**Kick-off: three-phase solid state relay with heatsink**

Builders of industrial ovens switch heaters of up to 120 kW. Their contactors wear out within months, because the controller cycles them up to once a second. They want a relay without contacts, complete with its cooling, ready to bolt into the cabinet. We plan 5,000 a year at a middle price.

**Duty**
- 400 V, 50 Hz, three phases, 175 A in each, continuously, in cabinet air up to 40 °C.
- Control comes from a 24 V DC output, which may lie anywhere from 15 to 28 V and gives 50 mA at most.
- If cooling fails, the relay must switch its load off by itself.
- Ovens stand idle for hours. Nothing should wear meanwhile.

**Fitting in**
- Room: 270 mm long, 190 mm wide, 240 mm high, with the relay's own wiring but without power cables. Mass up to 5.5 kg.
- It is fixed to a plain steel plate with M5 screws.
- Power cables go up to 95 mm², with DIN 46235 lugs for M8: palm 28 mm wide, up to 5.5 mm thick. Each terminal must hold the 351 N cable pull of IEC 60947-1.
- The cabinet is closed and opened only by electricians. It has a lockable isolator, semiconductor fuses, an earth lead, and 220 V AC fused at 2 A for auxiliaries.

**Safety and service**
- Insulation must stand 4 kV impulses.
- A 12 mm test finger must not reach any moving part.
- An electrician must be able to put a failed phase right in the cabinet, with hand tools and no soldering.

**Making it**
We are a power electronics maker. Final assembly is by hand at benches, and tooling has to pay back on a few thousand units a year.

**Design reasoning**

**What the brief comes down to**

A thyristor pair loses about 1 W per ampere, so three phases at 175 A give 525 W. I size the copper for 200 A, or 600 W, to keep a margin. The hard parts are this heat within 5.5 kg, a heavy cable on each terminal, and mains beside a 24 V control.

**Getting rid of 525 W**

1. **Forced air.** Still air takes about 8 W/m²K. With fins 60 K above it, 525 W needs 525 / (8 × 60) = 1.1 m². My sink has about 0.35 m² of fin face and weighs about 3.3 kg, so a still-air sink would come to some 10 kg. With a fan I assume 40 W/m²K: 0.35 × 40 = 14 W/K, or 38 K above the passing air.

2. **Fan on the end.** A 120 × 120 × 38 mm fan blows along the fins. Underneath, it would add 38 mm to a height of 211 mm and break the 240 mm limit. On the end, the length is 244 mm over the screw heads.

3. **One extruded sink, 200 × 125 × 135 mm.** A 12 mm deck spreads the heat into two spine walls, 11 to 15.5 mm thick. Eight fins a side stand on the walls and splayed legs, and six more hang inside each leg. The channel between the walls opens downwards, so the die needs no hollow. The fins taper from 2.8 to 1.8 mm on the sides and from 2.3 to 1.6 mm inside.

**A phase that can be changed**

4. **Three equal modules.** One sealed three-phase block would fit the same deck, but one failed chip would scrap all three phases. Separate modules 34 mm wide, at 50 mm pitch, each come off with two M5 screws. One set of tools makes 15,000 modules a year.

5. **Two thyristors back to back in each.** Each carries alternate half waves: 1.41 × 175 / 3.14 = 79 A mean, against a rating of 140 A. Molybdenum buffers lie between silicon and copper, because heating once a second would otherwise strain the solder more.

6. **Insulated heat path.** The chips sit on copper electrodes, then 0.63 mm alumina, a 3 mm copper baseplate and 0.1 mm of paste. Counting only the area under the foils, the paste costs about 175 × 0.0001 / (3 × 0.00115) = 5 K. The baseplate stands 0.5 mm proud of the housing, so metal meets the deck first.

7. **Copper sections.** An electrode is 23 × 2.5 mm: 200 / 57.5 = 3.5 A/mm². A bridge strap is 13.5 × 3 mm and carries half waves: 141 / 40.5 = 3.5 A/mm².

8. **Two fills.** Soft gel covers chips and straps. A moulded floor separates it from hard epoxy, which holds the trigger board, risers and nut pockets. Epoxy throughout would press on the chips as it heats.

**Terminals for a 95 mm² cable**

9. **M8 bolt into a trapped nut.** The electrode is folded over the nut. With a 5.5 mm lug, the 18 mm bolt still reaches 6.4 mm into the 6.8 mm nut. Without a lug, its tip stays 0.5 mm off the well's floor.

10. **A cover with two heights.** Over a thick lug the bolt head stands 47.9 mm above the module's base, but the cover's inside is at 44.4 mm. A second pair of dents holds the cover 4 mm higher. Its end windows are then about 29 mm wide at the lug, for the 28 mm palm.

**Control, and what happens when it gets hot**

11. **Inputs in parallel.** Each draws about 10 mA, so 30 mA in all. Moulded shrouds 11 mm high part the control tabs from the lugs.

12. **Two disc thermostats on the deck.** One closes at 70 °C and starts the fan, then opens again at 55 °C. The other opens the common control return at 105 °C and turns off all three phases. Neither needs electronics.

13. **One terminal block, four ways.** Mains and control lie side by side. Links set back 2.9 mm from the block's long sides, with 2.3 mm ribs between, give 2.9 + 2.3 + 2.9 = 8.1 mm of creepage. A barrier parts the forks on the modules' side only, so the cabinet's forks need insulated collars. Leads are silicone, since the deck is too hot for PVC.

**Making the pieces**

- Heat sink: aluminium 6063-T6, extruded and sawn. The deck is milled flat, then drilled and tapped.
- Feet, baseplates, foils, electrodes, straps, tabs and links: stamped from strip. Bends need soft metal and generous radii.
- Substrates: tape-cast alumina, a plain rectangle, with foils brazed on.
- Trigger leads: bent wire. Bushes: cold-headed brass, so the module screws stay tight when the plastic creeps.
- Housings, lids and terminal block: moulded in flame-retardant glass-filled PBT. Covers and block shield: clear polycarbonate, tinted brown in the covers. All need draft and even walls.
- Bought: fan, guard, thermostats, thyristors, LEDs, receptacles, cable ties and fasteners. The trigger board has standard components.

**Order of assembly**

1. Solder substrate, electrodes, chips, straps and trigger leads to the baseplate in a jig.
2. Glue on the housing and bushes. Pour gel down one chimney while the other vents.
3. Fit the board and solder it to the trigger leads, seal the floor round the risers, pour epoxy and press in the lid. After curing, drop in the nuts, fold the electrodes over them and fit the bolts.
4. Slide square nuts into the sink's side slots and screw on the feet.
5. Fit thermostats, terminal block, fan and guard. Wire the fan while the deck is free.
6. Spread paste and screw down the modules. Add covers, control leads, ties and shield.

**Check against the brief**

- 175 A in 40 °C air: to be tested. Even at 200 A I estimate junctions at 130 °C, against 150 °C allowed. The optocouplers are nearer their 110 °C limit, so they must be measured too: the hottest base, 115 °C at 200 A, comes to 40 + 75 × 175 / 200 = 106 °C at 175 A.
- Once a second: to be tested, for solder fatigue.
- Control, 15 to 28 V and 50 mA: designed for 12 to 32 V and 30 mA; to be tested.
- Switching off when cooling fails: **missed** as yet. The optocouplers may then reach their 110 °C limit, which is the tightest margin here. The trip thermostat must therefore open below 105 °C, at a point that a test with the fan stopped has to find: low enough to keep the optocouplers clear of their limit, yet without tripping at 175 A in 40 °C air. With the discs' tolerance, usually 5 K either way, my estimate leaves no such point: at 175 A the disc stands at 89 °C, so it must be a 94 °C one. That may open at 99 °C, with the hottest base 17 K above it, at 116 °C. Unless the optocouplers prove to stay well below the base, the sink must be made to run cooler.
- No wear when idle: met. A fan thermostat that closes at 45 °C resets some way below that, usually 10 K or more, so in a 40 °C cabinet the fan might keep running. Mine resets at 55 °C, or 50 °C if it is 5 K low, and an idle deck cools to the cabinet's 40 °C. It also starts the fan later, so the warm-up has to be tested with it.
- Room: met. Length 244 of 270 mm, width 172 of 190 mm over the feet, height about 211 of 240 mm over the tied control leads.
- Mass: met, 4.97 of 5.5 kg.
- M5 fixing: met, two 5.3 mm holes in each foot.
- Lugs: the palm fits, with only about 0.5 mm free each side in the cover and 0.5 mm above the bolt head. Whether the lug's barrel clears the window is to be tested.
- 351 N pull: terminals to be tested; met at the feet. The pull acts 172 mm above the plate: 351 × 172 / 143 = 420 N, of which an end module puts about 390 N on one foot. A 1.2 mm flange would see about 244 MPa and bend, so the feet are 2 mm thick. Their flange spans 9 mm from bend to washer and is held at both ends: 390 × 9 / 2 / (30 × 2² / 6) = 88 MPa, where DC01 stands at least 140 MPa.
- 4 kV impulses: to be tested. Opposite pads of a module are 20 mm apart in air, but the lugs reach inward past them.
- Test finger: met at the guard, whose gaps over the blades are 5.3 mm for a 12 mm finger. To be tested from the sink's side, where the blades turn 8 mm beyond the fins' ends.
- Changing a phase: met with hand tools: the cover unsnaps, two M8 bolts and two M5 screws come out, and the control leads pull off unsoldered. But the new module needs fresh paste.
- Cabinet's supplies: the fan draws 0.14 A of the 2 A, and the earth lead goes to an M6 screw on the deck.
- Middle price: not costed, nor is the tooling's payback. Both need quotes for 5,000 a year before release.

Live terminals can be touched through the cover's windows, so the relay belongs only in the closed cabinet. It also leaks a little when off, so work on the heaters relies on the isolator.

The model that follows still has the 105 °C thermostat. I won't release it until the trip point is settled and the terminals have held the cable pull.

design.py (build123d, millimetres) builds the pieces and their assembly, and ends with product, the parts list, where each made piece names the folder of its shop programs. Its other words: bodies: what moves as one, the first standing still; joins: how the copies of a body hold; joints: a tree, each at 0 in the pose drawn; after: joints that move first; order: each copy with the way it comes from, and how far; show: about six seconds of the product at work; stands: false if it is held, hung or bolted down; mounted: what a wall, door or bench holds; along: threaded on before the wire is fixed; in_place: wound, tied or threaded where it sits; yearly: how many are made in a year; spec: the ratings, loads, sizes and flows of such a product; tools: tool points with their payload; harnesses: wires and cables with their ends, holds and runs, cut to length. Part 1 of 2:

FILE: design.py
"""Three-phase solid state relay: three thyristor modules on a fan-cooled heat sink."""
from math import radians, sin, sqrt, tan

from build123d import *


UP = (Align.CENTER, Align.CENTER, Align.MIN)
DOWN = (Align.CENTER, Align.CENTER, Align.MAX)
SIDES = (-1, 1)
DRAFT = 0.6

# Heat sink: along X, fan end at x = 0
SINK_L, SINK_W, SINK_H, LIFT = 200, 125, 135, 1
DECK_T, RAIL_W, TOP_RAIL_H, LOW_RAIL_H = 12, 16.5, 15, 22
FINS, FIN_PITCH, FIN_TOP, FIN_REACH, FIN_ROOT, FIN_TIP = 8, 11, 111, 53, 2.8, 1.8
SPINE_TOP, SPINE_WAIST, WAIST_Z, LEG_END = 20, 16.5, 66, 49
CHANNEL_TOP, CHANNEL, LEG_FOOT_Z = 4.5, 5.5, 19  # half the air way between the spine walls, and where the legs end inside
COMB_FINS, COMB_PITCH, COMB_Z, COMB_ROOT, COMB_TIP = 6, 6.6, 15, 2.3, 1.6  # hang from each leg into the fan's stream
NUT_SLOT = (5.3, 2, 8.5, 7.5)  # mouth, lip, width, depth: for DIN 557 M5 square nuts
DECK_SLOT = (5.3, 3.5)  # width, depth; sink 34: tapped M5 through their floors, 80 apart
EDGE_SLOT = (4.4, 1.8, 7.3, 5)
BASE_SLOT = (6.3, 2, 8.3, 6.5)
FOOT_SLOT_Z, EDGE_SLOT_Z = 13, 128.5
DECK = LIFT + SINK_H
EARTH_AT, BOND_AT = (-191, 14.5), (-34, 51)  # M6 for the cabinet's earth lead, M4 for the fan's

# Feet
FOOT_W, FOOT_H, FOOT_OUT, FOOT_T, FOOT_R, FOOT_CORNER = 30, 20, 23.5, 2, 2, 3.5  # 2 thick for the cables' pull
FOOT_IN, FOOT_PITCH, FOOT_HOLE, FOOT_HOLE_OUT, GUSSET = 23.5, 19, 5.3, 18, 5.8

# Fan 120 x 120 x 38, M4 on a 105 square, and its guard
FAN_W, FAN_T, FAN_PITCH, FAN_Z, FAN_FLANGE, FAN_BORE, HUB_D = 120, 38, 105, 73, 3.5, 114, 60
TAG_ANGLE, TAG_R, TAG_Z, TAG_T, BOSS_HOLE = 38, 66, 18, 0.5, 7.8
RINGS, RING_FIRST, RING_PITCH, RING_WIRE = 8, 9, 6.8, 1.5
LEG_WIRE, LEG_BEND, EYE_R, EYE_NECK, EYE_WRAP = 1.6, 6, 3, 60, 295
CRANK_AT, CRANK_H, CRANK_ANGLE, WELD_SET = 59, 4, 45, 0.4

# Module 34: base 94 x 34, two holes 6.4 at 80; long side along Y, cooling face at z = 0
MODULE_X, MODULE_PITCH, PASTE_T = -115, 50, 0.1
MODULE_W, MODULE_L, MODULE_H, FIX_PITCH, FIX_HOLE = 34, 94, 31, 80, 6.4
PLATE_W, PLATE_L, PLATE_T, PROUD = 31.5, 91.5, 3, 0.5
TOWER_L, SHOULDER, EAR_H, EAR_SLOPE, NOTCH_W, NOTCH_Z, STEP_L = 65, 20, 13, 6, 13, 6.5, 18
BUSH_D, BUSH_H = 8.5, NOTCH_Z - PLATE_T  # flush, so that the washer clamps the ear too
ROOM_W, ROOM_L, CHIP_ROOM_W, WALL, SEAL_T = 29.6, 61, 30, 2, 0.2
FLOOR_Z, FLOOR_TOP, SEAT, SEAT_PITCH, FUNNEL = 13.2, 14.4, (10, 8), (20, 44), (3.8, 1)  # floor between chips and board
VENT_AT, VENT, VENT_WALL, VENT_TOP = (13, 8), (3.2, 4.4), 1.2, 28  # two chimneys fill and vent the chips' room
CERAMIC_W, CERAMIC_L, CERAMIC_T = 28, 59, 0.63
FOIL_W, FOIL_L, FOIL_T, POLE_GAP = 24, 24, 0.3, 6
BAR_W, BAR_T, BAR_R, BAR_OUT, BAR_TIP = 23, 2.5, 2, 30, 10  # 3.5 A/mm2 at 200 A; one section from foot to pad
BOLT_Y, BOLT_HOLE, BOLT_L = 19, 9, 18  # stud M8, for DIN 46235 lugs to 95 mm2: palm 28 wide, to 5.5 thick
OVERBEND = 0.6  # room under the pad's tip and its nut, against springback
CHIP, CHIP_AT, GATE_W, SILICON_T, BUFFER_T = (20, 14), (1.5, 18), 4, 0.4, 0.7
STRAP_W, STRAP_T, STRAP_GAP, STRAP_R, STRAP_ANGLE = 13.5, 3, 2, 3, 20  # 3.5 A/mm2 at the half wave's 141 A
STRAP_FROM, STRAP_LAND, STRAP_TO = -9, 6, 24.5
LEAD_D, LEAD_R, LEAD_FOOT, LEAD_STEP, LEAD_RUN, LEAD_H = 0.8, 1, 2.5, 2.8, 4, 10
GATE_AT, CATHODE_AT = (-11.5, 21), (-7.5, 23.5)
BOARD_W, BOARD_L, BOARD_T, BOARD_Z = 28.6, 53, 1.6, 15.3
LEAD_HOLE, TAB_HOLE, LED_HOLE, LED_X, LED_PITCH = 1.2, 1.6, 0.9, 4.8, 2.54
TAB_X, TAB_W, TAB_T, TAB_H, TAB_PIN, TAB_PIN_L = 10.5, 4.8, 0.8, 21.5, 1.2, 2.4  # IEC 61210 tab 4.8 x 0.8
TAB_SIDE = [(TAB_PIN / 2, -TAB_PIN_L), (TAB_PIN / 2, 0), (TAB_W / 2, 0), (TAB_W / 2, TAB_H - 1), (TAB_W / 2 - 1, TAB_H)]
TAB_OUTLINE = TAB_SIDE + [(-x, y) for x, y in reversed(TAB_SIDE)]
TAB_R, DETENT_D, DETENT_Y = 0.4, 1.4, TAB_H - 3.4
SHROUD, SHROUD_WALL, SHROUD_H = (4, 7.2), 1.1, 11  # round each tab: 8 of air and 12.6 of creepage to a lug at least
GEL_TOP, EPOXY_TOP, WELL_FLOOR, CUP_WALL, CUP_FLOOR = 12.3, 26.5, 18.6, 0.9, 1.1
COVER_TOP, COVER_WALL, SIDE_WINDOW, SIDE_WINDOW_Y = 46, 1.6, (19, 19, 2), 16.5  # a window's width, height and band
END_WINDOW = (29.5, 20.5, 1)  # wider, within a narrower band, which a 28 palm needs
TONGUE_W, TONGUE_T = 12, 2.2  # the thicker strip of each side wall, which carries a barb
BARB_Z, BARB, BARB_W, PORT_X, LUG_RISE = 22, 0.9, 7.5, 7.5, 4
BARB_BACK = 55  # degrees to the pull, on cover and shield: about 20 N takes either off
CERAMIC_Z = PLATE_T + FOIL_T
BAR_Z = CERAMIC_Z + CERAMIC_T + FOIL_T
CHIP_Z = BAR_Z + BAR_T
CHIP_H = SILICON_T + 2 * BUFFER_T
BOARD_TOP = BOARD_Z + BOARD_T
# Parts on the trigger board, place and room: those of each end, then those of the input
LINE_PARTS = {"coupler": ((-8.5, 9.5), (9.4, 12.2, 3.8)), "limit": ((-9.6, 17.8), (4.6, 2.3, 1)), "bleed": ((-8.1, 20.7), (1.9, 3.4, 1)),
              "bypass": ((-11.2, 24), (4.4, 2.3, 2.6)), "damp": ((3.8, 11.4), (4.6, 2.3, 1)), "snubber": ((-1.2, 11.4), (4.6, 3.2, 2.5)),
              "varistor": ((10.2, 18.1), (6.6, 10.6, 3.4))}
INPUT_PARTS = {"guard": ((-7.9, 0), (2.3, 4.7, 2.6)), "pass": ((-4.4, 0.6), (5.6, 5, 2)), "limiter": ((0.8, 0.6), (3.8, 3.4, 1.5)),
               "bias": ((-3.4, -3), (3.4, 1.9, 1)), "sense": ((0.8, 3.3), (3.4, 1.9, 1))}

# Terminal block: fan live, fan neutral, control minus, control plus
BLOCK_AT, BLOCK_W, BLOCK_L, BLOCK_H, BLOCK_FIX, BLOCK_FLOOR = (-14, 34), 24, 52, 15.5, 42, 3
WAYS, WAY_PITCH, WAY_W, WAY_Z = 4, 8.5, 6.2, 9
BARRIER_L, BARRIER_T = 5, 1.8  # parts the forks of mains and control behind the block
POCKET_W, POCKET_L, CATCH_Z, SHIELD_T = 18.6, 6.5, 7.5, 1.5
LATCH_X, LATCH_T, LATCH_W, LATCH_BARB, LATCH_L = POCKET_W / 2 - 0.15, 1.1, 4, 0.7, BLOCK_H - CATCH_Z
LINK_L, LINK_W, LINK_T, LINK_R, LINK_PITCH = 18, 6, 1.2, 0.8, 12  # set back for 8 of creepage round each rib
COLLAR_H, PEG_D, PEG_HOLE, FORK_T = 1.1, 2.3, 2.5, 0.8
LINK_Z = WAY_Z - LINK_T / 2  # half sunk in its way

# Disc thermostats: 16 mm body, two M3 at 24, tabs 4.8 x 0.5
STAT_X, STAT_Y, STAT_PITCH, STAT_TURN, FLANGE_TURN, STAT_FIX = -20, -25.5, 21, -30, -15, 24
STAT_D, STAT_H, STAT_CAP, STAT_FLANGE = 16, 11, 4, 0.6
HOOD_FROM, SLEEVE_FROM, SLEEVE_TO, SLEEVE_RISE = 0.5, 6, 21, 0.8  # the soft sleeves lie level
NECK_X, NECK_H, LONG_SLEEVE_TO = 4.5, 3.7, 29

# Fasteners, by thread
PAN_HEAD = {3: (5.6, 2.4), 4: (8, 3.1), 5: (9.5, 3.7), 6: (12, 4.6)}
WASHER = {3: (3.2, 6, 0.5), 4: (4.3, 9, 0.8), 5: (5.3, 10, 1), 6: (6.4, 12, 1.6), 8: (8.4, 16, 1.6)}
SPRING = {3: (3.1, 6.2, 0.8), 4: (4.1, 7.6, 0.9), 5: (5.1, 9.2, 1.2), 6: (6.1, 11.8, 1.6), 8: (8.1, 14.8, 2)}  # pressed flat
NUT = {5: (8, 4), 8: (13, 6.8)}  # flats, height
CLAMP_T, TIE_BORE = 0.6, 4.9

# Places
HALVES = [Rot(0, 0, 0), Rot(0, 0, 180)]
MODULES = [Pos(MODULE_X + k * MODULE_PITCH, 0, DECK + PASTE_T) for k in (-1, 0, 1)]
FOILS = [h * Pos(0, (POLE_GAP + FOIL_L) / 2, z) for z in (PLATE_T, BAR_Z - FOIL_T) for h in HALVES]
CHIPS = [h * Pos(*CHIP_AT, CHIP_Z) for h in HALVES]
STRAPS = [h * Pos((STRAP_GAP + STRAP_W) / 2, 0, CHIP_Z) for h in HALVES]
LEADS = [h * Pos(*at, CHIP_Z + z + LEAD_D / 2) * Rot(0, 0, 90) for h in HALVES
         for at, z in ((GATE_AT, BUFFER_T + SILICON_T), (CATHODE_AT, CHIP_H))]
VENTS = [(s * VENT_AT[0], s * VENT_AT[1]) for s in SIDES]
TABS = [Pos(s * TAB_X - TAB_T / 2, 0, BOARD_TOP) * Location(Plane.YZ) for s in SIDES]
LED = Pos(LED_X, 0, BOARD_TOP)
FEET = [Pos(-SINK_L / 2, 0) * h * Pos(s * (SINK_L / 2 - FOOT_IN), -SINK_W / 2) for h in HALVES for s in SIDES]
FAN = Pos(0, 0, LIFT + FAN_Z) * Location(Plane.YZ)
FAN_HOLES = [(a * FAN_PITCH / 2, b * FAN_PITCH / 2) for a in SIDES for b in SIDES]
BOSSES = [Rot(0, 0, -s * TAG_ANGLE) * Pos(0, TAG_R, TAG_Z) * Rot(-90, 0, 0) for s in SIDES]  # earth points
BLOCK = Pos(*BLOCK_AT, DECK)
WAY_YS = [(k - (WAYS - 1) / 2) * WAY_PITCH for k in range(WAYS)]
BLOCK_HOLES = [BLOCK * Pos(0, s * BLOCK_FIX / 2) for s in SIDES]
STATS = [Pos(STAT_X, STAT_Y + k * STAT_PITCH, DECK) * Rot(0, 0, STAT_TURN) for k in (0, 1)]
FLANGES = [stat * Rot(0, 0, FLANGE_TURN) for stat in STATS]
STAT_HOLES = [flange * Pos(0, s * STAT_FIX / 2) for flange in FLANGES for s in SIDES]
TIES = [Pos(-86, 0, DECK + 67) * Rot(0, -8, 0) * Location(Plane.YZ), Pos(-21, 6, DECK + 52) * Rot(0, 45, 0) * Location(Plane.YZ)]
DECK_HOLES = {3: [(p.position.X, p.position.Y) for p in STAT_HOLES + BLOCK_HOLES], 4: [BOND_AT],
              5: [(module.position.X, s * FIX_PITCH / 2) for s in SIDES for module in MODULES[::s]], 6: [EARTH_AT]}
TAPPED = {3: (2.5, 7.5, 9), 4: (3.3, 10, 11.5), 5: (4.2, 14, 16), 6: (5, 14.5, 16.5)}  # drill, thread depth, hole depth


def drafted(w, l, z0, z1, at=((0, 0),), r=0, taper=DRAFT):
    """Blocks of w x l at z0, which narrow toward z1."""
    less = 2 * abs(z1 - z0) * tan(radians(taper))
    with BuildPart(mode=Mode.PRIVATE) as p:
        for place in at:
            with BuildSketch(Plane.XY.offset(z0)), Locations(place):
                RectangleRounded(w, l, r) if r else Rectangle(w, l)
            with BuildSketch(Plane.XY.offset(z1)), Locations(place):
                RectangleRounded(w - less, l - less, r - less / 2) if r else Rectangle(w - less, l - less)
            loft(ruled=True)
    return p.part


def grown(size, by):
    return [side + 2 * by for side in size]


def t_slot(mouth, lip, width, depth):
    """A nut slot that opens at the origin and runs in toward -Y."""
    with BuildSketch() as s:
        with Locations((0, -(lip + depth) / 2)):
            RectangleRounded(width, depth - lip, 0.4)
        Rectangle(mouth, 2 * lip + 1)
    return s.sketch


def fin(length, root, tip):
    """A tapered fin that points along +X, its round tip about the origin."""
    with BuildSketch() as s:
        with BuildLine():
            Polyline((0, tip / 2), (-length, root / 2), (-length, -root / 2), (0, -tip / 2))
            ThreePointArc((0, -tip / 2), (tip / 2, 0), (0, tip / 2))
        make_face()
    return s.sketch


def sink_section(stock=0):
    """The extruded section; stock is what the deck carries before it is faced."""
    edge, inner, top, under = SINK_W / 2, SINK_W / 2 - RAIL_W, SINK_H + stock, SINK_H - DECK_T
    splay, fall = (LEG_END - SPINE_WAIST) / (WAIST_Z - LOW_RAIL_H), (WAIST_Z - LEG_FOOT_Z) / (inner - CHANNEL)
    with BuildSketch() as s:
        with BuildLine():
            Polyline((0, top), (0, under), (CHANNEL_TOP, under), (CHANNEL, WAIST_Z), (inner, LEG_FOOT_Z),
                     (inner, 0), (edge, 0), (edge, LOW_RAIL_H), (LEG_END, LOW_RAIL_H), (SPINE_WAIST, WAIST_Z),
                     (SPINE_WAIST, FIN_TOP - 2 * FIN_PITCH), (SPINE_TOP, under), (inner - 3, under),
                     (inner, SINK_H - TOP_RAIL_H), (edge, SINK_H - TOP_RAIL_H), (edge, top), close=True)
        make_face()
        fillet([v for v in s.vertices() if v.Y == under and 0 < v.X <= SPINE_TOP], 3)
        fillet([v for v in s.vertices() if (v.X == edge or v.Y == 0) and v.Y < top], 0.5)
        with Locations((FAN_PITCH / 2, FAN_Z - FAN_PITCH / 2)):
            Circle(4.2)  # bead for the lower fan screw
        walls = s.edges()
        for k in range(FINS):
            y, z = FIN_REACH - FIN_TIP / 2, FIN_TOP - k * FIN_PITCH
            add(Pos(y, z) * fin(y - SPINE_WAIST + 3 - max(WAIST_Z - z, 0) * splay, FIN_ROOT, FIN_TIP))
        for k in range(COMB_FINS):
            length = WAIST_Z - COMB_Z - max(k * COMB_PITCH * fall - 1, 0)
            add(Pos(CHANNEL + COMB_ROOT / 2 + k * COMB_PITCH, COMB_Z) * Rot(0, 0, -90) * fin(length, COMB_ROOT, COMB_TIP))
        roots = [v for v in s.vertices() if CHANNEL + 1 < v.X < inner - 1 and v.Y < FIN_TOP + 5]
        fillet([v for v in roots if any(v.distance_to(wall) < 0.001 for wall in walls)], 1)
        with Locations((FIX_PITCH / 2, SINK_H)):
            RectangleRounded(DECK_SLOT[0], 2 * DECK_SLOT[1], 0.4, mode=Mode.SUBTRACT)
        for at, turn, slot in (((edge, EDGE_SLOT_Z), -90, EDGE_SLOT), ((edge, FOOT_SLOT_Z), -90, NUT_SLOT),
                               ((edge - RAIL_W / 2, 0), 180, BASE_SLOT)):
            add(Pos(at) * Rot(0, 0, turn) * t_slot(*slot), mode=Mode.SUBTRACT)
        mirror(about=Plane.YZ)
    return s.sketch


def make_heat_sink():
    holes = [(d, Pos(*at, SINK_H)) for d, places in DECK_HOLES.items() for at in places]
    holes += [(4, Location(Plane.YZ) * Pos(y, FAN_Z + z)) for y, z in FAN_HOLES]
    with BuildPart() as p:
        with BuildSketch(Plane.YZ):
            add(sink_section())
        extrude(amount=-SINK_L)
        for d, place in holes:
            drill, thread_depth, depth = TAPPED[d]
            with Locations(place):
                Cylinder(d / 2, thread_depth, align=DOWN, mode=Mode.SUBTRACT)
                Cylinder(drill / 2, depth, align=DOWN, mode=Mode.SUBTRACT)
    return p.part


def foot_form(inset, size):
    """All that lies in the foot's angle, from inset under its outer faces; the gusset is pressed across the bend."""
    with BuildPart() as p:
        with BuildSketch(Plane.YZ) as s:
            with Locations((-inset, inset)):
                Rectangle(size - inset, size - inset, align=(Align.MAX, Align.MIN))
            fillet(s.vertices().sort_by_distance((0, 0))[0], FOOT_R + FOOT_T - inset)
        extrude(amount=size, both=True)
        with BuildSketch(Plane((0, 0, 0), x_dir=(0, -1, 1), z_dir=(0, 1, 1))):
            with Locations((GUSSET - FOOT_T - 10 / sqrt(2), 0)):
                RectangleRounded(10 + 2 * inset, 10 + 2 * inset, 0.6 + inset, rotation=45)
        extrude(amount=10, both=True, mode=Mode.SUBTRACT)
    return p.part


def make_foot():
    with BuildPart() as p:
        add(foot_form(0, FOOT_W))
        add(foot_form(FOOT_T, FOOT_W), mode=Mode.SUBTRACT)
        for plane, reach, hole in ((Plane.XY, FOOT_OUT, -FOOT_HOLE_OUT), (Plane.XZ, FOOT_H, LIFT + FOOT_SLOT_Z)):
            with BuildSketch(plane):
                RectangleRounded(FOOT_W, 2 * reach, FOOT_CORNER)
                with Locations((0, hole)), GridLocations(FOOT_PITCH, 0, 2, 1):
                    Circle(FOOT_HOLE / 2, mode=Mode.SUBTRACT)
            extrude(amount=FOOT_W, both=True, mode=Mode.INTERSECT)
    return p.part


def make_baseplate(thickness=PLATE_T):
    with BuildPart() as p:
        with BuildSketch():
            RectangleRounded(PLATE_W, PLATE_L, 2)
            with GridLocations(0, FIX_PITCH, 1, 2):
                Circle(FIX_HOLE / 2, mode=Mode.SUBTRACT)
        extrude(amount=thickness)
    return p.part


def make_substrate():
    with BuildPart() as p:
        with BuildSketch():
            RectangleRounded(CERAMIC_W, CERAMIC_L, 1)
        extrude(amount=CERAMIC_T)
    return p.part


def make_foil():
    with BuildPart() as p:
        with BuildSketch():
            RectangleRounded(FOIL_W, FOIL_L, 1)
        extrude(amount=FOIL_T)
    return p.part


def make_electrode(folded=True):
    """Foot, riser and terminal pad; the pad stands upright until it is folded over the nut."""
    mid_r, y, low, high = BAR_R + BAR_T / 2, BAR_OUT - BAR_T / 2, BAR_Z + BAR_T / 2, MODULE_H + BAR_T / 2
    upright = high + y - 2 * mid_r + radians(90) * mid_r
    end = [(y, high), (BAR_TIP, high)] if folded else [(y, upright - BAR_TIP)]
    hole = Pos(0, BOLT_Y, high) if folded else Pos(0, y, upright - BOLT_Y) * Rot(90, 0, 0)
    with BuildPart() as p:
        with BuildLine(Plane.YZ):
            FilletPolyline((POLE_GAP / 2, low), (y, low), *end, radius=mid_r)
        with BuildSketch(Plane.XZ.offset(-POLE_GAP / 2)), Locations((0, low)):
            Rectangle(BAR_W, BAR_T)
        sweep()
        with Locations(hole):
            Cylinder(BOLT_HOLE / 2, 2 * BAR_T, mode=Mode.SUBTRACT)
    return p.part


def make_thyristor():
    """Anode buffer, silicon, and a cathode buffer that leaves the gate bare."""
    with BuildPart() as p:
        Box(*CHIP, BUFFER_T + SILICON_T, align=UP)
        with Locations((GATE_W - CHIP[0] / 2, 0)):
            Box(CHIP[0] - GATE_W - 0.5, CHIP[1] - 1, CHIP_H, align=(Align.MIN, Align.CENTER, Align.MIN))
    return p.part


def make_strap():
    """Joggled bridge from one chip's cathode down to the other electrode."""
    mid_r, a = STRAP_R + STRAP_T / 2, radians(STRAP_ANGLE)
    knee, low, high = STRAP_FROM + STRAP_LAND + mid_r * tan(a / 2), STRAP_T / 2, CHIP_H + STRAP_T / 2
    with BuildPart() as p:
        with BuildLine(Plane.YZ):
            FilletPolyline((STRAP_FROM, low), (knee, low), (knee + CHIP_H / tan(a), high), (STRAP_TO, high), radius=mid_r)
        with BuildSketch(Plane.XZ.offset(-STRAP_FROM)), Locations((0, low)):
            Rectangle(STRAP_W, STRAP_T)
        sweep()
    return p.part


def make_trigger_lead():
    """Cranked, so that it gives between chip and board."""
    with BuildPart() as p:
        with BuildLine(Plane.YZ):
            FilletPolyline((-LEAD_RUN - LEAD_FOOT, 0), (-LEAD_RUN, 0), (-LEAD_RUN, LEAD_STEP), (0, LEAD_STEP), (0, LEAD_H), radius=LEAD_R)
        with BuildSketch(Plane.XZ.offset(LEAD_RUN + LEAD_FOOT)):
            Circle(LEAD_D / 2)
        sweep()
    return p.part


def board_outline():
    with BuildSketch() as s:
        Rectangle(BOARD_W, BOARD_L)
        with Locations(*VENTS):
            RectangleRounded(*grown(VENT, VENT_WALL + 0.2), 1, mode=Mode.SUBTRACT)
    return s.sketch


def make_trigger_board():
    with BuildPart() as p:
        with BuildSketch():
            add(board_outline())
            with Locations(*[(lead.position.X, lead.position.Y) for lead in LEADS]):
                Circle(LEAD_HOLE / 2, mode=Mode.SUBTRACT)
            with GridLocations(2 * TAB_X, 0, 2, 1):
                Circle(TAB_HOLE / 2, mode=Mode.SUBTRACT)
            with Locations((LED_X, 0)), GridLocations(0, LED_PITCH, 1, 2):
                Circle(LED_HOLE / 2, mode=Mode.SUBTRACT)
        extrude(amount=BOARD_T)
    return p.part


def make_control_tab():
    with BuildPart() as p:
        with BuildSketch() as s:
            Polygon(*TAB_OUTLINE, align=None)
            fillet(s.vertices(), TAB_R)
            with Locations((0, DETENT_Y)):
                Circle(DETENT_D / 2, mode=Mode.SUBTRACT)
        extrude(amount=TAB_T)
    return p.part


def make_led():
    """3 mm lamp on a spacer"""
    with BuildPart() as p:
        Cylinder(1.5, 16, align=UP)
        fillet(p.edges().sort_by(Axis.Z)[-1], 1.4)
        Cylinder(2.2, 11, align=UP)
        with GridLocations(0, LED_PITCH, 1, 2):
            Box(0.5, 0.5, TAB_PIN_L, align=DOWN)
    return p.part


def lower_room(top):
    return drafted(CHIP_ROOM_W, ROOM_L, PLATE_T, top, r=0.8)


def upper_room():
    """The room over the floor, less the board's seats and the chimneys, and the lid's seat."""
    with BuildPart() as p:
        add(drafted(ROOM_W, ROOM_L, FLOOR_TOP, MODULE_H, r=0.8, taper=-DRAFT))
        add(drafted(ROOM_W + 0.6, ROOM_L + 0.6, MODULE_H - WALL, MODULE_H, taper=-DRAFT))
        add(drafted(*grown(VENT, VENT_WALL), FLOOR_TOP, VENT_TOP, at=VENTS, r=0.8), mode=Mode.SUBTRACT)
        with GridLocations(*SEAT_PITCH, 2, 2):
            add(drafted(*SEAT, FLOOR_TOP, BOARD_Z), mode=Mode.SUBTRACT)
    return p.part


def housing_hollows():
    """What is cored from below: the baseplate's seat, the chips' room, the leads' funnels and the four cheeks"""
    cheek, ear = (MODULE_W - NOTCH_W) / 2, (MODULE_L - TOWER_L) / 2
    with BuildPart() as hollow:
        add(drafted(cheek - 2 * WALL, ear - WALL, PLATE_T, SHOULDER - WALL))
        chamfer(hollow.edges().group_by(Axis.Z)[-1].sort_by(Axis.Y)[-1], EAR_SLOPE)
    with BuildPart() as p:
        add([drafted(PLATE_W + 0.5, PLATE_L + 0.5, PROUD, PLATE_T, r=2), lower_room(FLOOR_Z)])
        add(drafted(PLATE_W + 0.5, TOWER_L + 3, PROUD, PLATE_T + SEAL_T))  # a bed of soft sealant takes the walls' growth
        with Locations(*HALVES), Locations((*GATE_AT, FLOOR_Z), (*CATHODE_AT, FLOOR_Z)):
            Cone(FUNNEL[0] / 2, FUNNEL[1] / 2, BOARD_Z - FLOOR_Z, align=UP)
        with Locations(*HALVES), Locations((0, (TOWER_L + ear - WALL) / 2)), GridLocations(NOTCH_W + cheek, 0, 2, 1):
            add(hollow.part)
    return p.part


def make_housing():
    with BuildPart() as p:
        add(drafted(MODULE_W, MODULE_L, PROUD, SHOULDER))
        top = p.faces().sort_by(Axis.Z)[-1]
        chamfer(top.edges().filter_by(Axis.X), EAR_SLOPE, SHOULDER - EAR_H, reference=top)
        add(drafted(MODULE_W, TOWER_L, PROUD, MODULE_H))
        with GridLocations(0, MODULE_L, 1, 2):
            add(drafted(NOTCH_W, MODULE_L - TOWER_L - 1, NOTCH_Z, SHOULDER, r=2, taper=-DRAFT), mode=Mode.SUBTRACT)
        add(drafted(MODULE_W, STEP_L, MODULE_H - WALL, MODULE_H, taper=-DRAFT), mode=Mode.SUBTRACT)  # step between the terminals
        add([housing_hollows(), upper_room()], mode=Mode.SUBTRACT)
        add(drafted(*VENT, FLOOR_Z, VENT_TOP, at=VENTS, r=0.5, taper=-DRAFT), mode=Mode.SUBTRACT)
        with GridLocations(0, 2 * BAR_OUT - BAR_T, 1, 2):
            add(drafted(BAR_W + 0.5, BAR_T + 0.4, FLOOR_Z, FLOOR_TOP, taper=-DRAFT), mode=Mode.SUBTRACT)
        with Locations((0, 0, PLATE_T)), GridLocations(0, FIX_PITCH, 1, 2):
            Cone(BUSH_D / 2 + 0.08, BUSH_D / 2 + 0.12, NOTCH_Z - PLATE_T, align=UP, mode=Mode.SUBTRACT)
        for half in HALVES:  # dents for the cover's barbs; the upper pair holds it over lugs
            with BuildSketch(Plane(half * Location(Plane.YZ.offset(MODULE_W / 2)))):
                with Locations((0, BARB_Z - 0.3)), Locations((0, 0), (0, LUG_RISE)):
                    Rectangle(BARB_W + 2.5, 2.6)
            extrude(amount=-BARB - 0.1, taper=DRAFT, mode=Mode.SUBTRACT)
    return p.part


def make_bush():
    """Keeps the fixing screw tight when the plastic creeps"""
    with BuildPart() as p:
        Cylinder(BUSH_D / 2, BUSH_H, align=UP)
        Hole(FIX_HOLE / 2)
    return p.part


def nut_cups(top, wall, floor):
    """Hexagon pockets for the terminal nuts, each with a well for the bolt's tip; or the cups round them"""
    flats, nut_h = NUT[8][0], NUT[8][1] + OVERBEND
    with BuildPart() as p:
        with BuildSketch(Plane.XY.offset(top)), GridLocations(0, 2 * BOLT_Y, 1, 2):
            RegularPolygon(flats / 2 + 0.2 + wall, 6, major_radius=False)
        extrude(amount=-(top + nut_h + floor), taper=DRAFT)
        with Locations((0, 0, -nut_h)), GridLocations(0, 2 * BOLT_Y, 1, 2):
            Cone(4.3 + floor, 4.4 + floor, MODULE_H - WELL_FLOOR - nut_h + floor, align=DOWN)
    return p.part


def make_module_lid():
    """Top face at z = 0."""
    tabs, crest = [(s * TAB_X, 0) for s in SIDES], BAR_OUT - BAR_T - BAR_R - 0.1
    with BuildPart() as p:
        with BuildSketch(Plane.XY.offset(-WALL)):
            RectangleRounded(ROOM_W + 0.3, ROOM_L + 0.3, 0.5)
            with Locations(*tabs):
                Rectangle(TAB_T + 0.8, TAB_W + 0.8, mode=Mode.SUBTRACT)
            with Locations((LED_X, 0)):
                Circle(1.9, mode=Mode.SUBTRACT)
        extrude(amount=WALL)
        with BuildSketch(Plane.YZ):  # the round anvils over which the pads are folded
            with BuildLine():
                Polyline((crest, 0), (BAR_TIP - 1, -OVERBEND), (BAR_TIP - 2, 1), (ROOM_L, 1), (ROOM_L, -WALL), (crest + BAR_R, -WALL))
                RadiusArc((crest, 0), (crest + BAR_R, -WALL), BAR_R)
            make_face()
            mirror(about=Plane.YZ)
        extrude(amount=(BAR_W + 1) / 2, both=True, mode=Mode.SUBTRACT)
        add([nut_cups(-WALL, CUP_WALL, CUP_FLOOR), drafted(*grown(SHROUD, SHROUD_WALL), 0, SHROUD_H, at=tabs, r=1.4)])
        add([nut_cups(0, 0, 0), drafted(*SHROUD, 0, SHROUD_H, at=tabs, r=0.4, taper=-DRAFT)], mode=Mode.SUBTRACT)
    return p.part


def cover_port():
    """The way in for a control lead; the same steel forms the barb's back."""
    x = MODULE_W / 2
    with BuildPart() as p:
        add(drafted(x - PORT_X, BARB_W, BARB_Z + 0.4, COVER_TOP, at=[((x + PORT_X) / 2, 0)], taper=-DRAFT))
        mirror(about=Plane.YZ)
    return p.part


def cover_windows(banded, depth):
    """The six cable windows, with or without their bands, as far as depth into the wall."""
    with BuildPart() as p:
        for plane, (width, height, band), count in ((Plane.XZ, END_WINDOW, 1), (Plane.YZ, SIDE_WINDOW, 2)):
            band = band if banded else 0
            with BuildSketch(plane) as s:
                with Locations((0, SHOULDER)), GridLocations(2 * SIDE_WINDOW_Y, 0, count, 1):
                    Trapezoid(width + 2 * band, height + band, 89, align=(Align.CENTER, Align.MIN))
                fillet(s.vertices().group_by(Axis.Y)[-1], 1 + band)
            extrude(amount=TOWER_L, both=True)
        add(drafted(MODULE_W + 2 * depth, TOWER_L + 2 * depth, SHOULDER, COVER_TOP), mode=Mode.INTERSECT)
    return p.part


def cover_room():
    """The inside of the cover, its windows, and the thinner band round each."""
    with BuildPart() as p:
        add(drafted(MODULE_W, TOWER_L, SHOULDER, COVER_TOP - COVER_WALL, r=0.5))
        add(cover_windows(True, 0.5))
        add(cover_windows(False, COVER_WALL + 1))
    return p.part


def make_cover():
    x = MODULE_W / 2
    with BuildPart() as p:
        add(drafted(MODULE_W + 2 * COVER_WALL, TOWER_L + 2 * COVER_WALL, SHOULDER, COVER_TOP, r=1.5))
        fillet(p.edges().group_by(Axis.Z)[-1], 0.8)
        add(drafted(MODULE_W + 2 * TONGUE_T, TONGUE_W, SHOULDER, COVER_TOP, r=0.5))
        add([cover_room(), cover_port()], mode=Mode.SUBTRACT)
        with BuildSketch(Plane.XZ):  # barbs with a 25 degree lead-in and a sloped back
            Polygon((x, BARB_Z - 1.9), (x + 0.5, BARB_Z + 0.4 + (BARB + 0.5) / tan(radians(BARB_BACK))),
                    (x - BARB, BARB_Z + 0.4), (x - BARB, BARB_Z), align=None)
            mirror(about=Plane.YZ)
        extrude(amount=BARB_W / 2, both=True)
    return p.part


def make_gel():
    """Covers chips and straps, and swells into the vented air under the floor"""
    with BuildPart() as p:
        add(lower_room(GEL_TOP))
        for part, places in ((make_substrate(), [Pos(0, 0, CERAMIC_Z)]), (make_foil(), FOILS), (make_electrode(), HALVES),
                             (make_thyristor(), CHIPS), (make_strap(), STRAPS), (make_trigger_lead(), LEADS)):
            add([place * part for place in places], mode=Mode.SUBTRACT)
    return p.part


def make_potting():
    """Embeds the board, and backs the nut cups, risers and tabs against spanner and cables"""
    cups = nut_cups(-WALL, CUP_WALL, CUP_FLOOR)
    with BuildPart() as p:
        add(upper_room())
        split(bisect_by=Plane.XY.offset(EPOXY_TOP), keep=Keep.BOTTOM)
        for part, places in ((make_electrode(), HALVES), (make_trigger_lead(), LEADS), (make_control_tab(), TABS), (make_led(), [LED])):
            add([place * part for place in places], mode=Mode.SUBTRACT)
        with Locations((0, 0, MODULE_H)):
            add(cups, mode=Mode.SUBTRACT)
        with BuildSketch(Plane.XY.offset(BOARD_Z)):
            add(board_outline())
        extrude(amount=BOARD_T, mode=Mode.SUBTRACT)
        for parts, halves in ((LINE_PARTS, HALVES), (INPUT_PARTS, HALVES[:1])):
            for at, room in parts.values():
                with Locations(*halves), Locations((*at, BOARD_TOP)):
                    Box(*room, align=UP, mode=Mode.SUBTRACT)
    return p.part


def block_hollows():
    """What is cored from below: a room under each way, and the catches for the shield"""
    with BuildPart() as p:
        with GridLocations(0, WAY_PITCH, 1, WAYS):
            add(drafted(BLOCK_W - 2 * WALL, WAY_W, 0, LINK_Z - WALL, r=0.8))
        with GridLocations(POCKET_W - 0.4, BLOCK_FIX, 2, 2):
            add(drafted(2.4, 5, 0, CATCH_Z))
    return p.part


def make_terminal_block(staked=True):
    head_d, head_h = 4, 1
    with BuildPart() as p:
        add(drafted(BLOCK_W, BLOCK_L, 0, BLOCK_H, r=0.6))
        add(drafted(2 * BARRIER_L, BARRIER_T, 0, BLOCK_H, at=[(-BLOCK_W / 2, 0)], r=0.6))
        with GridLocations(0, WAY_PITCH, 1, WAYS):
            add(drafted(BLOCK_W + 2, WAY_W, WAY_Z, BLOCK_H, taper=-DRAFT), mode=Mode.SUBTRACT)
            with Locations((0, 0, WAY_Z)):
                Box(LINK_L + 0.6, WAY_W, WAY_Z - LINK_Z, align=DOWN, mode=Mode.SUBTRACT)
        with GridLocations(0, BLOCK_FIX, 1, 2):
            add(drafted(POCKET_W, POCKET_L, BLOCK_FLOOR, BLOCK_H, r=0.5, taper=-DRAFT), mode=Mode.SUBTRACT)
            Hole(1.7)
        add(block_hollows(), mode=Mode.SUBTRACT)
        with GridLocations(LINK_PITCH, WAY_PITCH, 2, WAYS):
            Hole(2.4)
        with Locations((0, 0, LINK_Z)), GridLocations(0, WAY_PITCH, 1, WAYS):  # pegs, hot-staked over the links
            Cylinder(PEG_D / 2, LINK_T + (0 if staked else head_h * (head_d / PEG_D) ** 2), align=UP)
            if staked:
                with Locations((0, 0, LINK_T)):
                    Cylinder(head_d / 2, head_h, align=UP)
    return p.part


def make_link():
    """A strip with two drawn and tapped collars."""
    with BuildPart() as p:
        with BuildSketch():
            RectangleRounded(LINK_L, LINK_W, LINK_R)
            Circle(PEG_HOLE / 2, mode=Mode.SUBTRACT)
        extrude(amount=LINK_T)
        with GridLocations(LINK_PITCH, 0, 2, 1):
            Cylinder((3 + LINK_T) / 2, COLLAR_H, align=DOWN)
            Hole(1.5)
    return p.part


def shield_windows():
    """Windows through which the steel forms the backs of the shield's barbs."""
    with BuildPart() as window:
        add(drafted(1.6, LATCH_W + 0.4, -LATCH_L - 0.5, SHIELD_T, at=[(LATCH_X + 0.8, 0)], taper=-DRAFT))
        split(bisect_by=Plane(Pos(LATCH_X, 0, 0.1 - LATCH_L) * Rot(0, 90 - BARB_BACK, 0)))
    with BuildPart() as p:
        with GridLocations(0, BLOCK_FIX, 1, 2), Locations(*HALVES):
            add(window.part)
    return p.part


def make_block_shield():
    """Clear lid of the terminal block, underside at z = 0."""
    x, z = LATCH_X, -LATCH_L
    with BuildPart() as latch:
        with BuildSketch(Plane.XZ):
            Polygon((x + LATCH_BARB, 0), (x - LATCH_T - 0.2, 0), (x - LATCH_T, z - 2.2), (x - 0.1, z - 2.2),
                    (x + LATCH_BARB, z - 0.8), align=None)
        extrude(amount=LATCH_W, both=True)
        add(drafted(BLOCK_W, LATCH_W, 0, z - 3), mode=Mode.INTERSECT)
    with BuildPart() as p:
        add(drafted(BLOCK_W, BLOCK_L - 1, 0, SHIELD_T, r=1.5))
        fillet(p.edges().group_by(Axis.Z)[-1], 0.8)
        with GridLocations(0, BLOCK_FIX, 1, 2), Locations(*HALVES):
            add(latch.part)
        add(shield_windows(), mode=Mode.SUBTRACT)
    return p.part


def guard_leg():
    """A V along +X and +Y, cranked down to an eye at each end; the eyes' middle plane is z = 0."""
    neck = FAN_PITCH / sqrt(2) - 2 * EYE_R * sin(radians(EYE_NECK))
    foot = CRANK_AT + CRANK_H / tan(radians(CRANK_ANGLE))
    with BuildPart() as p:
        with BuildLine() as path:
            FilletPolyline((LEG_BEND, 0, CRANK_H), (CRANK_AT, 0, CRANK_H), (foot, 0, 0), (neck, 0, 0), radius=EYE_R)
            bend = JernArc((neck, 0), (1, 0), EYE_R, EYE_NECK)
            eye = JernArc(bend @ 1, bend % 1, EYE_R, -EYE_WRAP)
            mirror(about=Plane((0, 0, 0), z_dir=(1, -1, 0)))
            TangentArc((LEG_BEND, 0, CRANK_H), (0, LEG_BEND, CRANK_H), tangent=(-1, 0, 0))
        with BuildSketch(Plane(eye @ 1, z_dir=eye % 1)):
            Circle(LEG_WIRE / 2)
        sweep(path=path.wire())
    return p.part


def make_guard():
    """The fan's stock wire guard; its eyes lie on z = 0."""
    leg = guard_leg()
    with BuildPart() as p:
        with Locations((0, 0, LEG_WIRE / 2)), PolarLocations(0, 2, start_angle=-45):
            add(leg)
        with Locations((0, 0, CRANK_H - RING_WIRE / 2 + WELD_SET)):
            for k in range(RINGS):
                Torus(RING_FIRST + k * RING_PITCH, RING_WIRE / 2)
    return p.part


def fan_throat(r, square):
    """A barrel that flares at both ends, trimmed to a square."""
    with BuildPart() as p:
        with BuildSketch(Plane.XZ):
            Polygon((0, 0), (r + 8, 0), (r, 13), (r, FAN_T - 9), (r + 8, FAN_T), (0, FAN_T), align=None)
        revolve(axis=Axis.Z)
        Box(square, square, FAN_T, align=UP, mode=Mode.INTERSECT)
    return p.part


def make_fan_frame():
    with BuildPart() as p:
        with BuildSketch(Plane.XY, Plane.XY.offset(FAN_T - FAN_FLANGE)):
            RectangleRounded(FAN_W, FAN_W, 6)
            with Locations(*FAN_HOLES):
                Circle(2.2, mode=Mode.SUBTRACT)
        extrude(amount=FAN_FLANGE)
        add(fan_throat(FAN_BORE / 2 + 2, FAN_W))
        with GridLocations(0, 62, 1, 2):  # ribs between the flanges
            Box(FAN_W - 6, 1.6, FAN_T, align=UP)
        with Locations(*BOSSES):
            Cylinder(4.5, 8, align=DOWN)
            Cylinder(2, BOSS_HOLE, align=DOWN, mode=Mode.SUBTRACT)
        add(fan_throat(FAN_BORE / 2, FAN_W - 4), mode=Mode.SUBTRACT)
        with PolarLocations(46, 4, start_angle=45):  # struts
            Box(40, 6, FAN_FLANGE, align=UP)
        Cylinder(HUB_D / 2, FAN_FLANGE, align=UP)
        Cylinder(HUB_D / 2 - 3, FAN_T - 6, align=UP)  # motor
    return p.part


def make_impeller():
    with BuildSketch() as blade:
        with Locations((HUB_D / 2 - 1, 0)):
            Rectangle((FAN_BORE - HUB_D) / 2 - 0.5, 3, align=(Align.MIN, Align.CENTER))
    with BuildPart() as p:
        with Locations((0, 0, 5)):
            Cylinder(HUB_D / 2, FAN_T - 7, align=UP)
        fillet(p.edges().sort_by(Axis.Z)[-1], 3)
        Cylinder(HUB_D / 2 - 2.8, FAN_T - 5.8, align=UP, mode=Mode.SUBTRACT)
        with Locations((0, 0, 8)), PolarLocations(0, 5, start_angle=10):
            add(Solid.extrude_linear_with_rotation(blade.sketch.face(), (0, 0, 0), (0, 0, 24), 50))
    return p.part


def make_earth_tag():
    with BuildPart() as p:
        with BuildSketch():
            Circle(4)
            with Locations((-6, 0)):
                SlotCenterToCenter(12, 6)
            Circle(2.15, mode=Mode.SUBTRACT)
            with Locations((-12, 0)):
                Circle(1, mode=Mode.SUBTRACT)
        extrude(amount=TAG_T)
    return p.part


def make_thermostat_cap():
    with BuildPart() as p:
        with BuildSketch():
            SlotCenterToCenter(STAT_FIX, 6.4, rotation=90)
            Ellipse(STAT_D / 2 + 0.8, STAT_FIX / 2 - 1)
            with GridLocations(0, STAT_FIX, 1, 2):
                Circle(1.7, mode=Mode.SUBTRACT)
        extrude(amount=STAT_FLANGE)
        Cylinder(STAT_D / 2 + 0.4, STAT_CAP, align=UP)
        with Locations((0, 0, STAT_FLANGE)):
            Cylinder(STAT_D / 2, STAT_CAP, align=UP, mode=Mode.SUBTRACT)
    return p.part


def make_thermostat():
    with BuildPart() as p:
        with Locations((0, 0, STAT_FLANGE)):
            Cylinder(STAT_D / 2, STAT_H - STAT_FLANGE - 1.5, align=UP)
            Box(2 * SLEEVE_FROM - 1, 11, STAT_H - STAT_FLANGE, align=UP)
        with Locations((0, 0, STAT_H)), GridLocations(15, 0, 2, 1):
            Box(12, 4.8, 0.5)
    return p.part


def make_receptacle(laid_back=False):
    """Push-on receptacle along +X, measured from the thermostat's axis; its sleeve covers the whole tab.
    Leads that are laid back from the crimp leave at the sleeve's root, which grips them."""
    end = LONG_SLEEVE_TO if laid_back else SLEEVE_TO
    with BuildPart() as p:
        with BuildSketch(Plane.YZ.offset(HOOD_FROM)):
            RectangleRounded(7.5, 4.6, 1.4)
        extrude(amount=SLEEVE_FROM + 9 - HOOD_FROM)
        with Locations(Plane.YZ.offset(end)):
            Cylinder(2.7, end - SLEEVE_FROM - 9, align=DOWN)
            Cylinder(1.9, 5, align=DOWN, mode=Mode.SUBTRACT)
        if laid_back:
            with Locations((NECK_X, 0, NECK_H)):
                Cylinder(3, NECK_H, align=DOWN)
                Cylinder(2.2, NECK_H - 0.5, align=DOWN, mode=Mode.SUBTRACT)
        with Locations((0, 0, -SLEEVE_RISE)):
            Box(2 * SLEEVE_FROM, 8, 2, align=DOWN, mode=Mode.SUBTRACT)
            Box(28, 4.8, 0.46, mode=Mode.SUBTRACT)  # grips the 0.5 tab
    return p.part


def make_cable_tie():
    """Drawn tight round a bundle that runs along Z; the tail is cut short."""
    with BuildPart() as p:
        Cylinder(TIE_BORE / 2 + 0.8, 2.5)
        with Locations((0, TIE_BORE / 2 + 1.5)):
            Box(4.4, 3, 4.4)
            Box(0.8, 7, 2.5)
        Hole(TIE_BORE / 2)
    return p.part


def make_screw(d, length, clamp=False):
    """ISO 7045 pan head; a terminal screw carries a square clamping washer."""
    head_d, head_h = PAN_HEAD[d]
    with BuildPart() as p:
        Cylinder(head_d / 2, head_h, align=UP)
        fillet(p.edges().sort_by(Axis.Z)[-1], 0.55 * head_h)
        Cylinder(d / 2, length, align=DOWN)
        chamfer(p.edges().sort_by(Axis.Z)[0], 0.12 * d)
        with BuildSketch(Plane.XZ, Plane.YZ), Locations((0, head_h)):
            Trapezoid(1.1 * d, 0.5 * d, 55, rotation=180, align=(Align.CENTER, Align.MIN))
        extrude(amount=0.11 * d, both=True, mode=Mode.SUBTRACT)
        if clamp:
            Box(head_d + 0.1, head_d + 0.1, CLAMP_T, align=DOWN)
    return p.part


def hexagon(flats, height):
    with BuildPart() as p:
        Cylinder(flats / sqrt(3) + 0.01, height, align=UP)
        chamfer(p.edges().filter_by(GeomType.CIRCLE), 0.07 * flats)
        with BuildSketch():
            RegularPolygon(flats / 2, 6, major_radius=False)
        extrude(amount=height, mode=Mode.INTERSECT)
    return p.part


def make_terminal_bolt():
    with BuildPart() as p:
        add(hexagon(13, 5.3))
        Cylinder(4, BOLT_L, align=DOWN)
        chamfer(p.edges().sort_by(Axis.Z)[0], 0.6)
    return p.part


def make_terminal_nut():
    with BuildPart() as p:
        add(hexagon(*NUT[8]))
        Hole(4)
    return p.part


def make_square_nut(d):
    flats, height = NUT[d]
    with BuildPart() as p:
        Box(flats, flats, height, align=DOWN)
        Hole(d / 2)
    return p.part


def make_washer(bore, outside, thickness, gap=0):
    with BuildPart() as p:
        with BuildSketch():
            Circle(outside / 2)
            Circle(bore / 2, mode=Mode.SUBTRACT)
            if gap:
                Rectangle(outside, gap, align=(Align.MIN, Align.CENTER), mode=Mode.SUBTRACT)
        extrude(amount=thickness)
    return p.part


def placed(part, places, z=0):
    return [place * Pos(0, 0, z) * part for place in places]


def in_modules(*places):
    return [module * place for module in MODULES for place in places]


def under_head(d):
    return WASHER[d][2] + SPRING[d][2]

EARS = in_modules(*[h * Pos(0, FIX_PITCH / 2) for h in HALVES])
EAR_SEATS = [ear * Pos(0, 0, PLATE_T + BUSH_H) for ear in EARS]
TERMINALS = in_modules(*[h * Pos(0, BOLT_Y, MODULE_H + BAR_T) for h in HALVES])
FOOT_SEATS = [foot * Pos(s * FOOT_PITCH / 2, -FOOT_T, LIFT + FOOT_SLOT_Z) * Rot(90, 0, 0) for foot in FEET for s in SIDES]
EARTH_SEAT = Pos(*EARTH_AT, DECK)
M5_SEATS = FOOT_SEATS + EAR_SEATS
STAT_SEATS = [hole * Pos(0, 0, STAT_FLANGE) for hole in STAT_HOLES]
BLOCK_SEATS = [hole * Pos(0, 0, BLOCK_FLOOR) for hole in BLOCK_HOLES]
BONDS = [FAN * BOSSES[1], Pos(*BOND_AT, DECK) * Rot(0, 0, 60)]  # the ends of the fan's earth lead
TAG_SEATS = [FAN * BOSSES[0] * Pos(0, 0, TAG_T)] + [bond * Pos(0, 0, FORK_T) for bond in BONDS]
FAN_SEATS = [FAN * Pos(x, y, FAN_T + LEG_WIRE) for x, y in FAN_HOLES]
LINKS = [BLOCK * Pos(0, y, LINK_Z) for y in WAY_YS]
CLAMPS = [link * Pos(s * LINK_PITCH / 2, 0, LINK_T + (FORK_T if s < 0 else 0)) for s in SIDES for link in LINKS]
SLEEVES = [stat * h * Pos(0, 0, STAT_H + SLEEVE_RISE) for stat in STATS for h in HALVES]

if __name__ == "__main__":
    assembly = Compound(children=[
        Pos(0, 0, LIFT) * make_heat_sink(),  # Heat sink-1
        *placed(make_foot(), FEET),  # Foot
        *placed(make_square_nut(5), FOOT_SEATS, -FOOT_T - NUT_SLOT[1]),  # Slot nut
        *placed(make_washer(*WASHER[5]), M5_SEATS),  # Washer M5
        *placed(make_washer(*SPRING[5], 0.6), M5_SEATS, WASHER[5][2]),  # Spring washer M5
        *placed(make_screw(5, 10), FOOT_SEATS, under_head(5)),  # Foot screw
        *placed(make_screw(5, 20), EAR_SEATS, under_head(5)),  # Module screw
        *placed(make_washer(*WASHER[6]), [EARTH_SEAT]),  # Washer M6
        *placed(make_washer(*SPRING[6], 0.8), [EARTH_SEAT], WASHER[6][2]),  # Spring washer M6
        *placed(make_screw(6, 16), [EARTH_SEAT], under_head(6)),  # Earth screw
        *placed(make_baseplate(PASTE_T), MODULES, -PASTE_T),  # Thermal paste
        *placed(make_baseplate(), MODULES),  # Baseplate
        *placed(make_substrate(), MODULES, CERAMIC_Z),  # Substrate
        *placed(make_foil(), in_modules(*FOILS)),  # Copper foil
        *placed(make_electrode(), in_modules(*HALVES)),  # Electrode
        *placed(make_thyristor(), in_modules(*CHIPS)),  # Thyristor
        *placed(make_strap(), in_modules(*STRAPS)),  # Bridge strap
        *placed(make_trigger_lead(), in_modules(*LEADS)),  # Trigger lead
        *placed(make_housing(), MODULES),  # Housing
        *placed(make_bush(), EARS, PLATE_T),  # Bush
        *placed(make_gel(), MODULES),  # Gel
        *placed(make_trigger_board(), MODULES, BOARD_Z),  # Trigger board
        *placed(make_control_tab(), in_modules(*TABS)),  # Control tab
        *placed(make_led(), in_modules(LED)),  # LED
        *placed(make_potting(), MODULES),  # Potting
        *placed(make_module_lid(), MODULES, MODULE_H),  # Module lid
        *placed(make_terminal_nut(), TERMINALS, -BAR_T - NUT[8][1]),  # Terminal nut
        *placed(make_washer(*WASHER[8]), TERMINALS),  # Washer M8
        *placed(make_washer(*SPRING[8], 1), TERMINALS, WASHER[8][2]),  # Spring washer M8
        *placed(make_terminal_bolt(), TERMINALS, under_head(8)),  # Terminal bolt
        *placed(make_cover(), MODULES),  # Cover
        STATS[0] * make_thermostat(),  # Fan thermostat-1
        FLANGES[0] * make_thermostat_cap(),  # Fan thermostat cap-1
        STATS[1] * make_thermostat(),  # Trip thermostat-1
        FLANGES[1] * make_thermostat_cap(),  # Trip thermostat cap-1
        *placed(make_washer(*WASHER[3]), STAT_SEATS + BLOCK_SEATS),  # Washer M3
        *placed(make_washer(*SPRING[3], 0.4), STAT_SEATS + BLOCK_SEATS, WASHER[3][2]),  # Spring washer M3
        *placed(make_screw(3, 8), STAT_SEATS, under_head(3)),  # Thermostat screw
        *placed(make_receptacle(), SLEEVES[:2]),  # Blue receptacle
        SLEEVES[2] * make_receptacle(laid_back=True),  # Return receptacle-1
        SLEEVES[3] * make_receptacle(),  # Green receptacle-1
        BLOCK * make_terminal_block(),  # Terminal block-1
        *placed(make_link(), LINKS),  # Terminal link
        *placed(make_screw(3, 5, clamp=True), CLAMPS, CLAMP_T),  # Terminal screw
        *placed(make_screw(3, 10), BLOCK_SEATS, under_head(3)),  # Block screw
        BLOCK * Pos(0, 0, BLOCK_H) * make_block_shield(),  # Block shield-1
        *placed(make_cable_tie(), TIES),  # Cable tie
        FAN * make_fan_frame(),  # Fan frame-1
        FAN * make_impeller(),  # Impeller-1
        FAN * BOSSES[0] * Rot(0, 0, 30) * make_earth_tag(),  # Earth tag-1
        *placed(make_screw(4, 8), TAG_SEATS, SPRING[4][2]),  # Tag screw
        FAN * Pos(0, 0, FAN_T) * make_guard(),  # Guard-1
        *placed(make_washer(*WASHER[4]), FAN_SEATS),  # Washer M4
        *placed(make_washer(*SPRING[4], 0.5), FAN_SEATS, WASHER[4][2]),  # Spring washer M4
        *placed(make_washer(*SPRING[4], 0.5), TAG_SEATS),  # Spring washer M4
        *placed(make_screw(4, 50), FAN_SEATS, under_head(4)),  # Fan screw
    ])


def made(folder, material, finish, **more):
    return {"folder": folder, "material": material, "finish": finish, **more}


def bought(name, material, finish, grams, **more):
    return {"bought": name, "material": material, "finish": finish, "grams": grams, **more}


def thread(male, d, pitch, start, end):
    return {"male": male, "d": d, "pitch": pitch, "from": start, "to": end}


def copies(name, first, last):
    return [f"{name}-{n}" for n in range(first, last + 1)]


def of_module(name, m, count=2):
    return copies(name, count * (m - 1) + 1, count * m)


def put(names, way=(0, 0, 1), travel=60):
    return {"put": [names] if isinstance(names, str) else names, "from": way, "travel": travel}


def screwed(screws, d, first, way=(0, 0, 1)):
    last = first + len(screws) - 1
    return [put(copies(f"Washer M{d}", first, last), way), put(copies(f"Spring washer M{d}", first, last), way), put(screws, way)]


def pushed_on(name, place):
    return put(name, tuple(place.x_axis.direction), 9)


def point(place, *at):
    return tuple((place * Pos(*at)).position)


def module_joins(m):
    foils, leads = of_module("Copper foil", m, 4), of_module("Trigger lead", m, 4)
    bars, chips, straps = (of_module(name, m) for name in ("Electrode", "Thyristor", "Bridge strap"))
    soldered = [(part, f"Trigger board-{m}") for part in leads + of_module("Control tab", m) + [f"LED-{m}"]]
    for k in (0, 1):
        soldered += [(foils[k], f"Baseplate-{m}"), (bars[k], foils[2 + k]), (chips[k], bars[k]), (straps[k], chips[k]),
                     (straps[k], bars[1 - k]), (leads[2 * k], chips[k]), (leads[2 * k + 1], chips[k])]
    glued = [f"Baseplate-{m}", f"Gel-{m}", f"Potting-{m}", f"Module lid-{m}", *of_module("Bush", m)]
    potted = [f"Trigger board-{m}", f"Module lid-{m}", *bars, *of_module("Control tab", m)]
    return [*[[foil, f"Substrate-{m}", "braze"] for foil in foils],  # in a vacuum furnace, by active silver braze under the foils alone
            *[[a, b, "solder"] for a, b in soldered],
            *[[part, f"Housing-{m}", "glue"] for part in glued],  # by sealant; the two fills stick by themselves
            *[[part, f"Potting-{m}", "glue"] for part in potted],
            [f"Cover-{m}", f"Housing-{m}", "snap"]]


def module_steps(m):
    foils = of_module("Copper foil", m, 4)
    return [{"group": f"substrate {m}", "steps": [{"put": [f"Substrate-{m}"]}, put(foils[:2], (0, 0, -1)), put(foils[2:])]},
            {"group": f"board {m}", "steps": [{"put": [f"Trigger board-{m}"]}, put(of_module("Control tab", m)), put(f"LED-{m}")]},
            {"group": f"module {m}", "steps": [
                # a graphite jig places all these for soldering
                {"put": [f"Baseplate-{m}"]}, put(f"@substrate {m}"), put(of_module("Electrode", m)),
                put(of_module("Thyristor", m)), put(of_module("Bridge strap", m)), put(of_module("Trigger lead", m, 4)),
                put(f"Housing-{m}"), put(of_module("Bush", m)), {"put": [f"Gel-{m}"], "in_place": "poured"},
                put(f"@board {m}"), {"put": [f"Potting-{m}"], "in_place": "poured"},  # sealant first shuts the floor round the risers
                put(f"Module lid-{m}"),  # into the wet epoxy; the electrodes are folded over the nuts once it has cured
                put(of_module("Terminal nut", m)), *screwed(of_module("Terminal bolt", m), 8, 2 * m - 1)]}]


def fork(way):
    return {"on": f"Terminal link-{way}", "by": "fork M3", "at": point(LINKS[way - 1], -LINK_PITCH / 2, 0, LINK_T),
            "out": [-1, 0, 0], "row": [0, 0, 1]}


def ring(on, place):
    return {"on": on, "by": "ring M4", "at": point(place, 0, 0, 0), "out": tuple(place.x_axis.direction),
            "row": tuple(place.z_axis.direction)}


def receptacle(on, drawn, place):
    return {"on": on, "drawn": drawn, "by": "spade 4.8", "at": point(place, SLEEVE_TO, 0, 0), "out": tuple(place.x_axis.direction)}


def dressed(*via):
    return {"via": via, "dressed": True}


def sleeved(*via):
    return {"via": via, "cover": "sleeve"}


FAN_UNIT = "axial fan 120x120x38, 220 V AC 20 W, 2600 rpm, with silicone leads"
FAN_STAT = "disc thermostat KSD301, 250 V 10 A, closes at 70 C, opens again at 55 C"
TRIP_STAT = "disc thermostat KSD301, 250 V 10 A, opens at 105 C"
YELLOW = "brass"
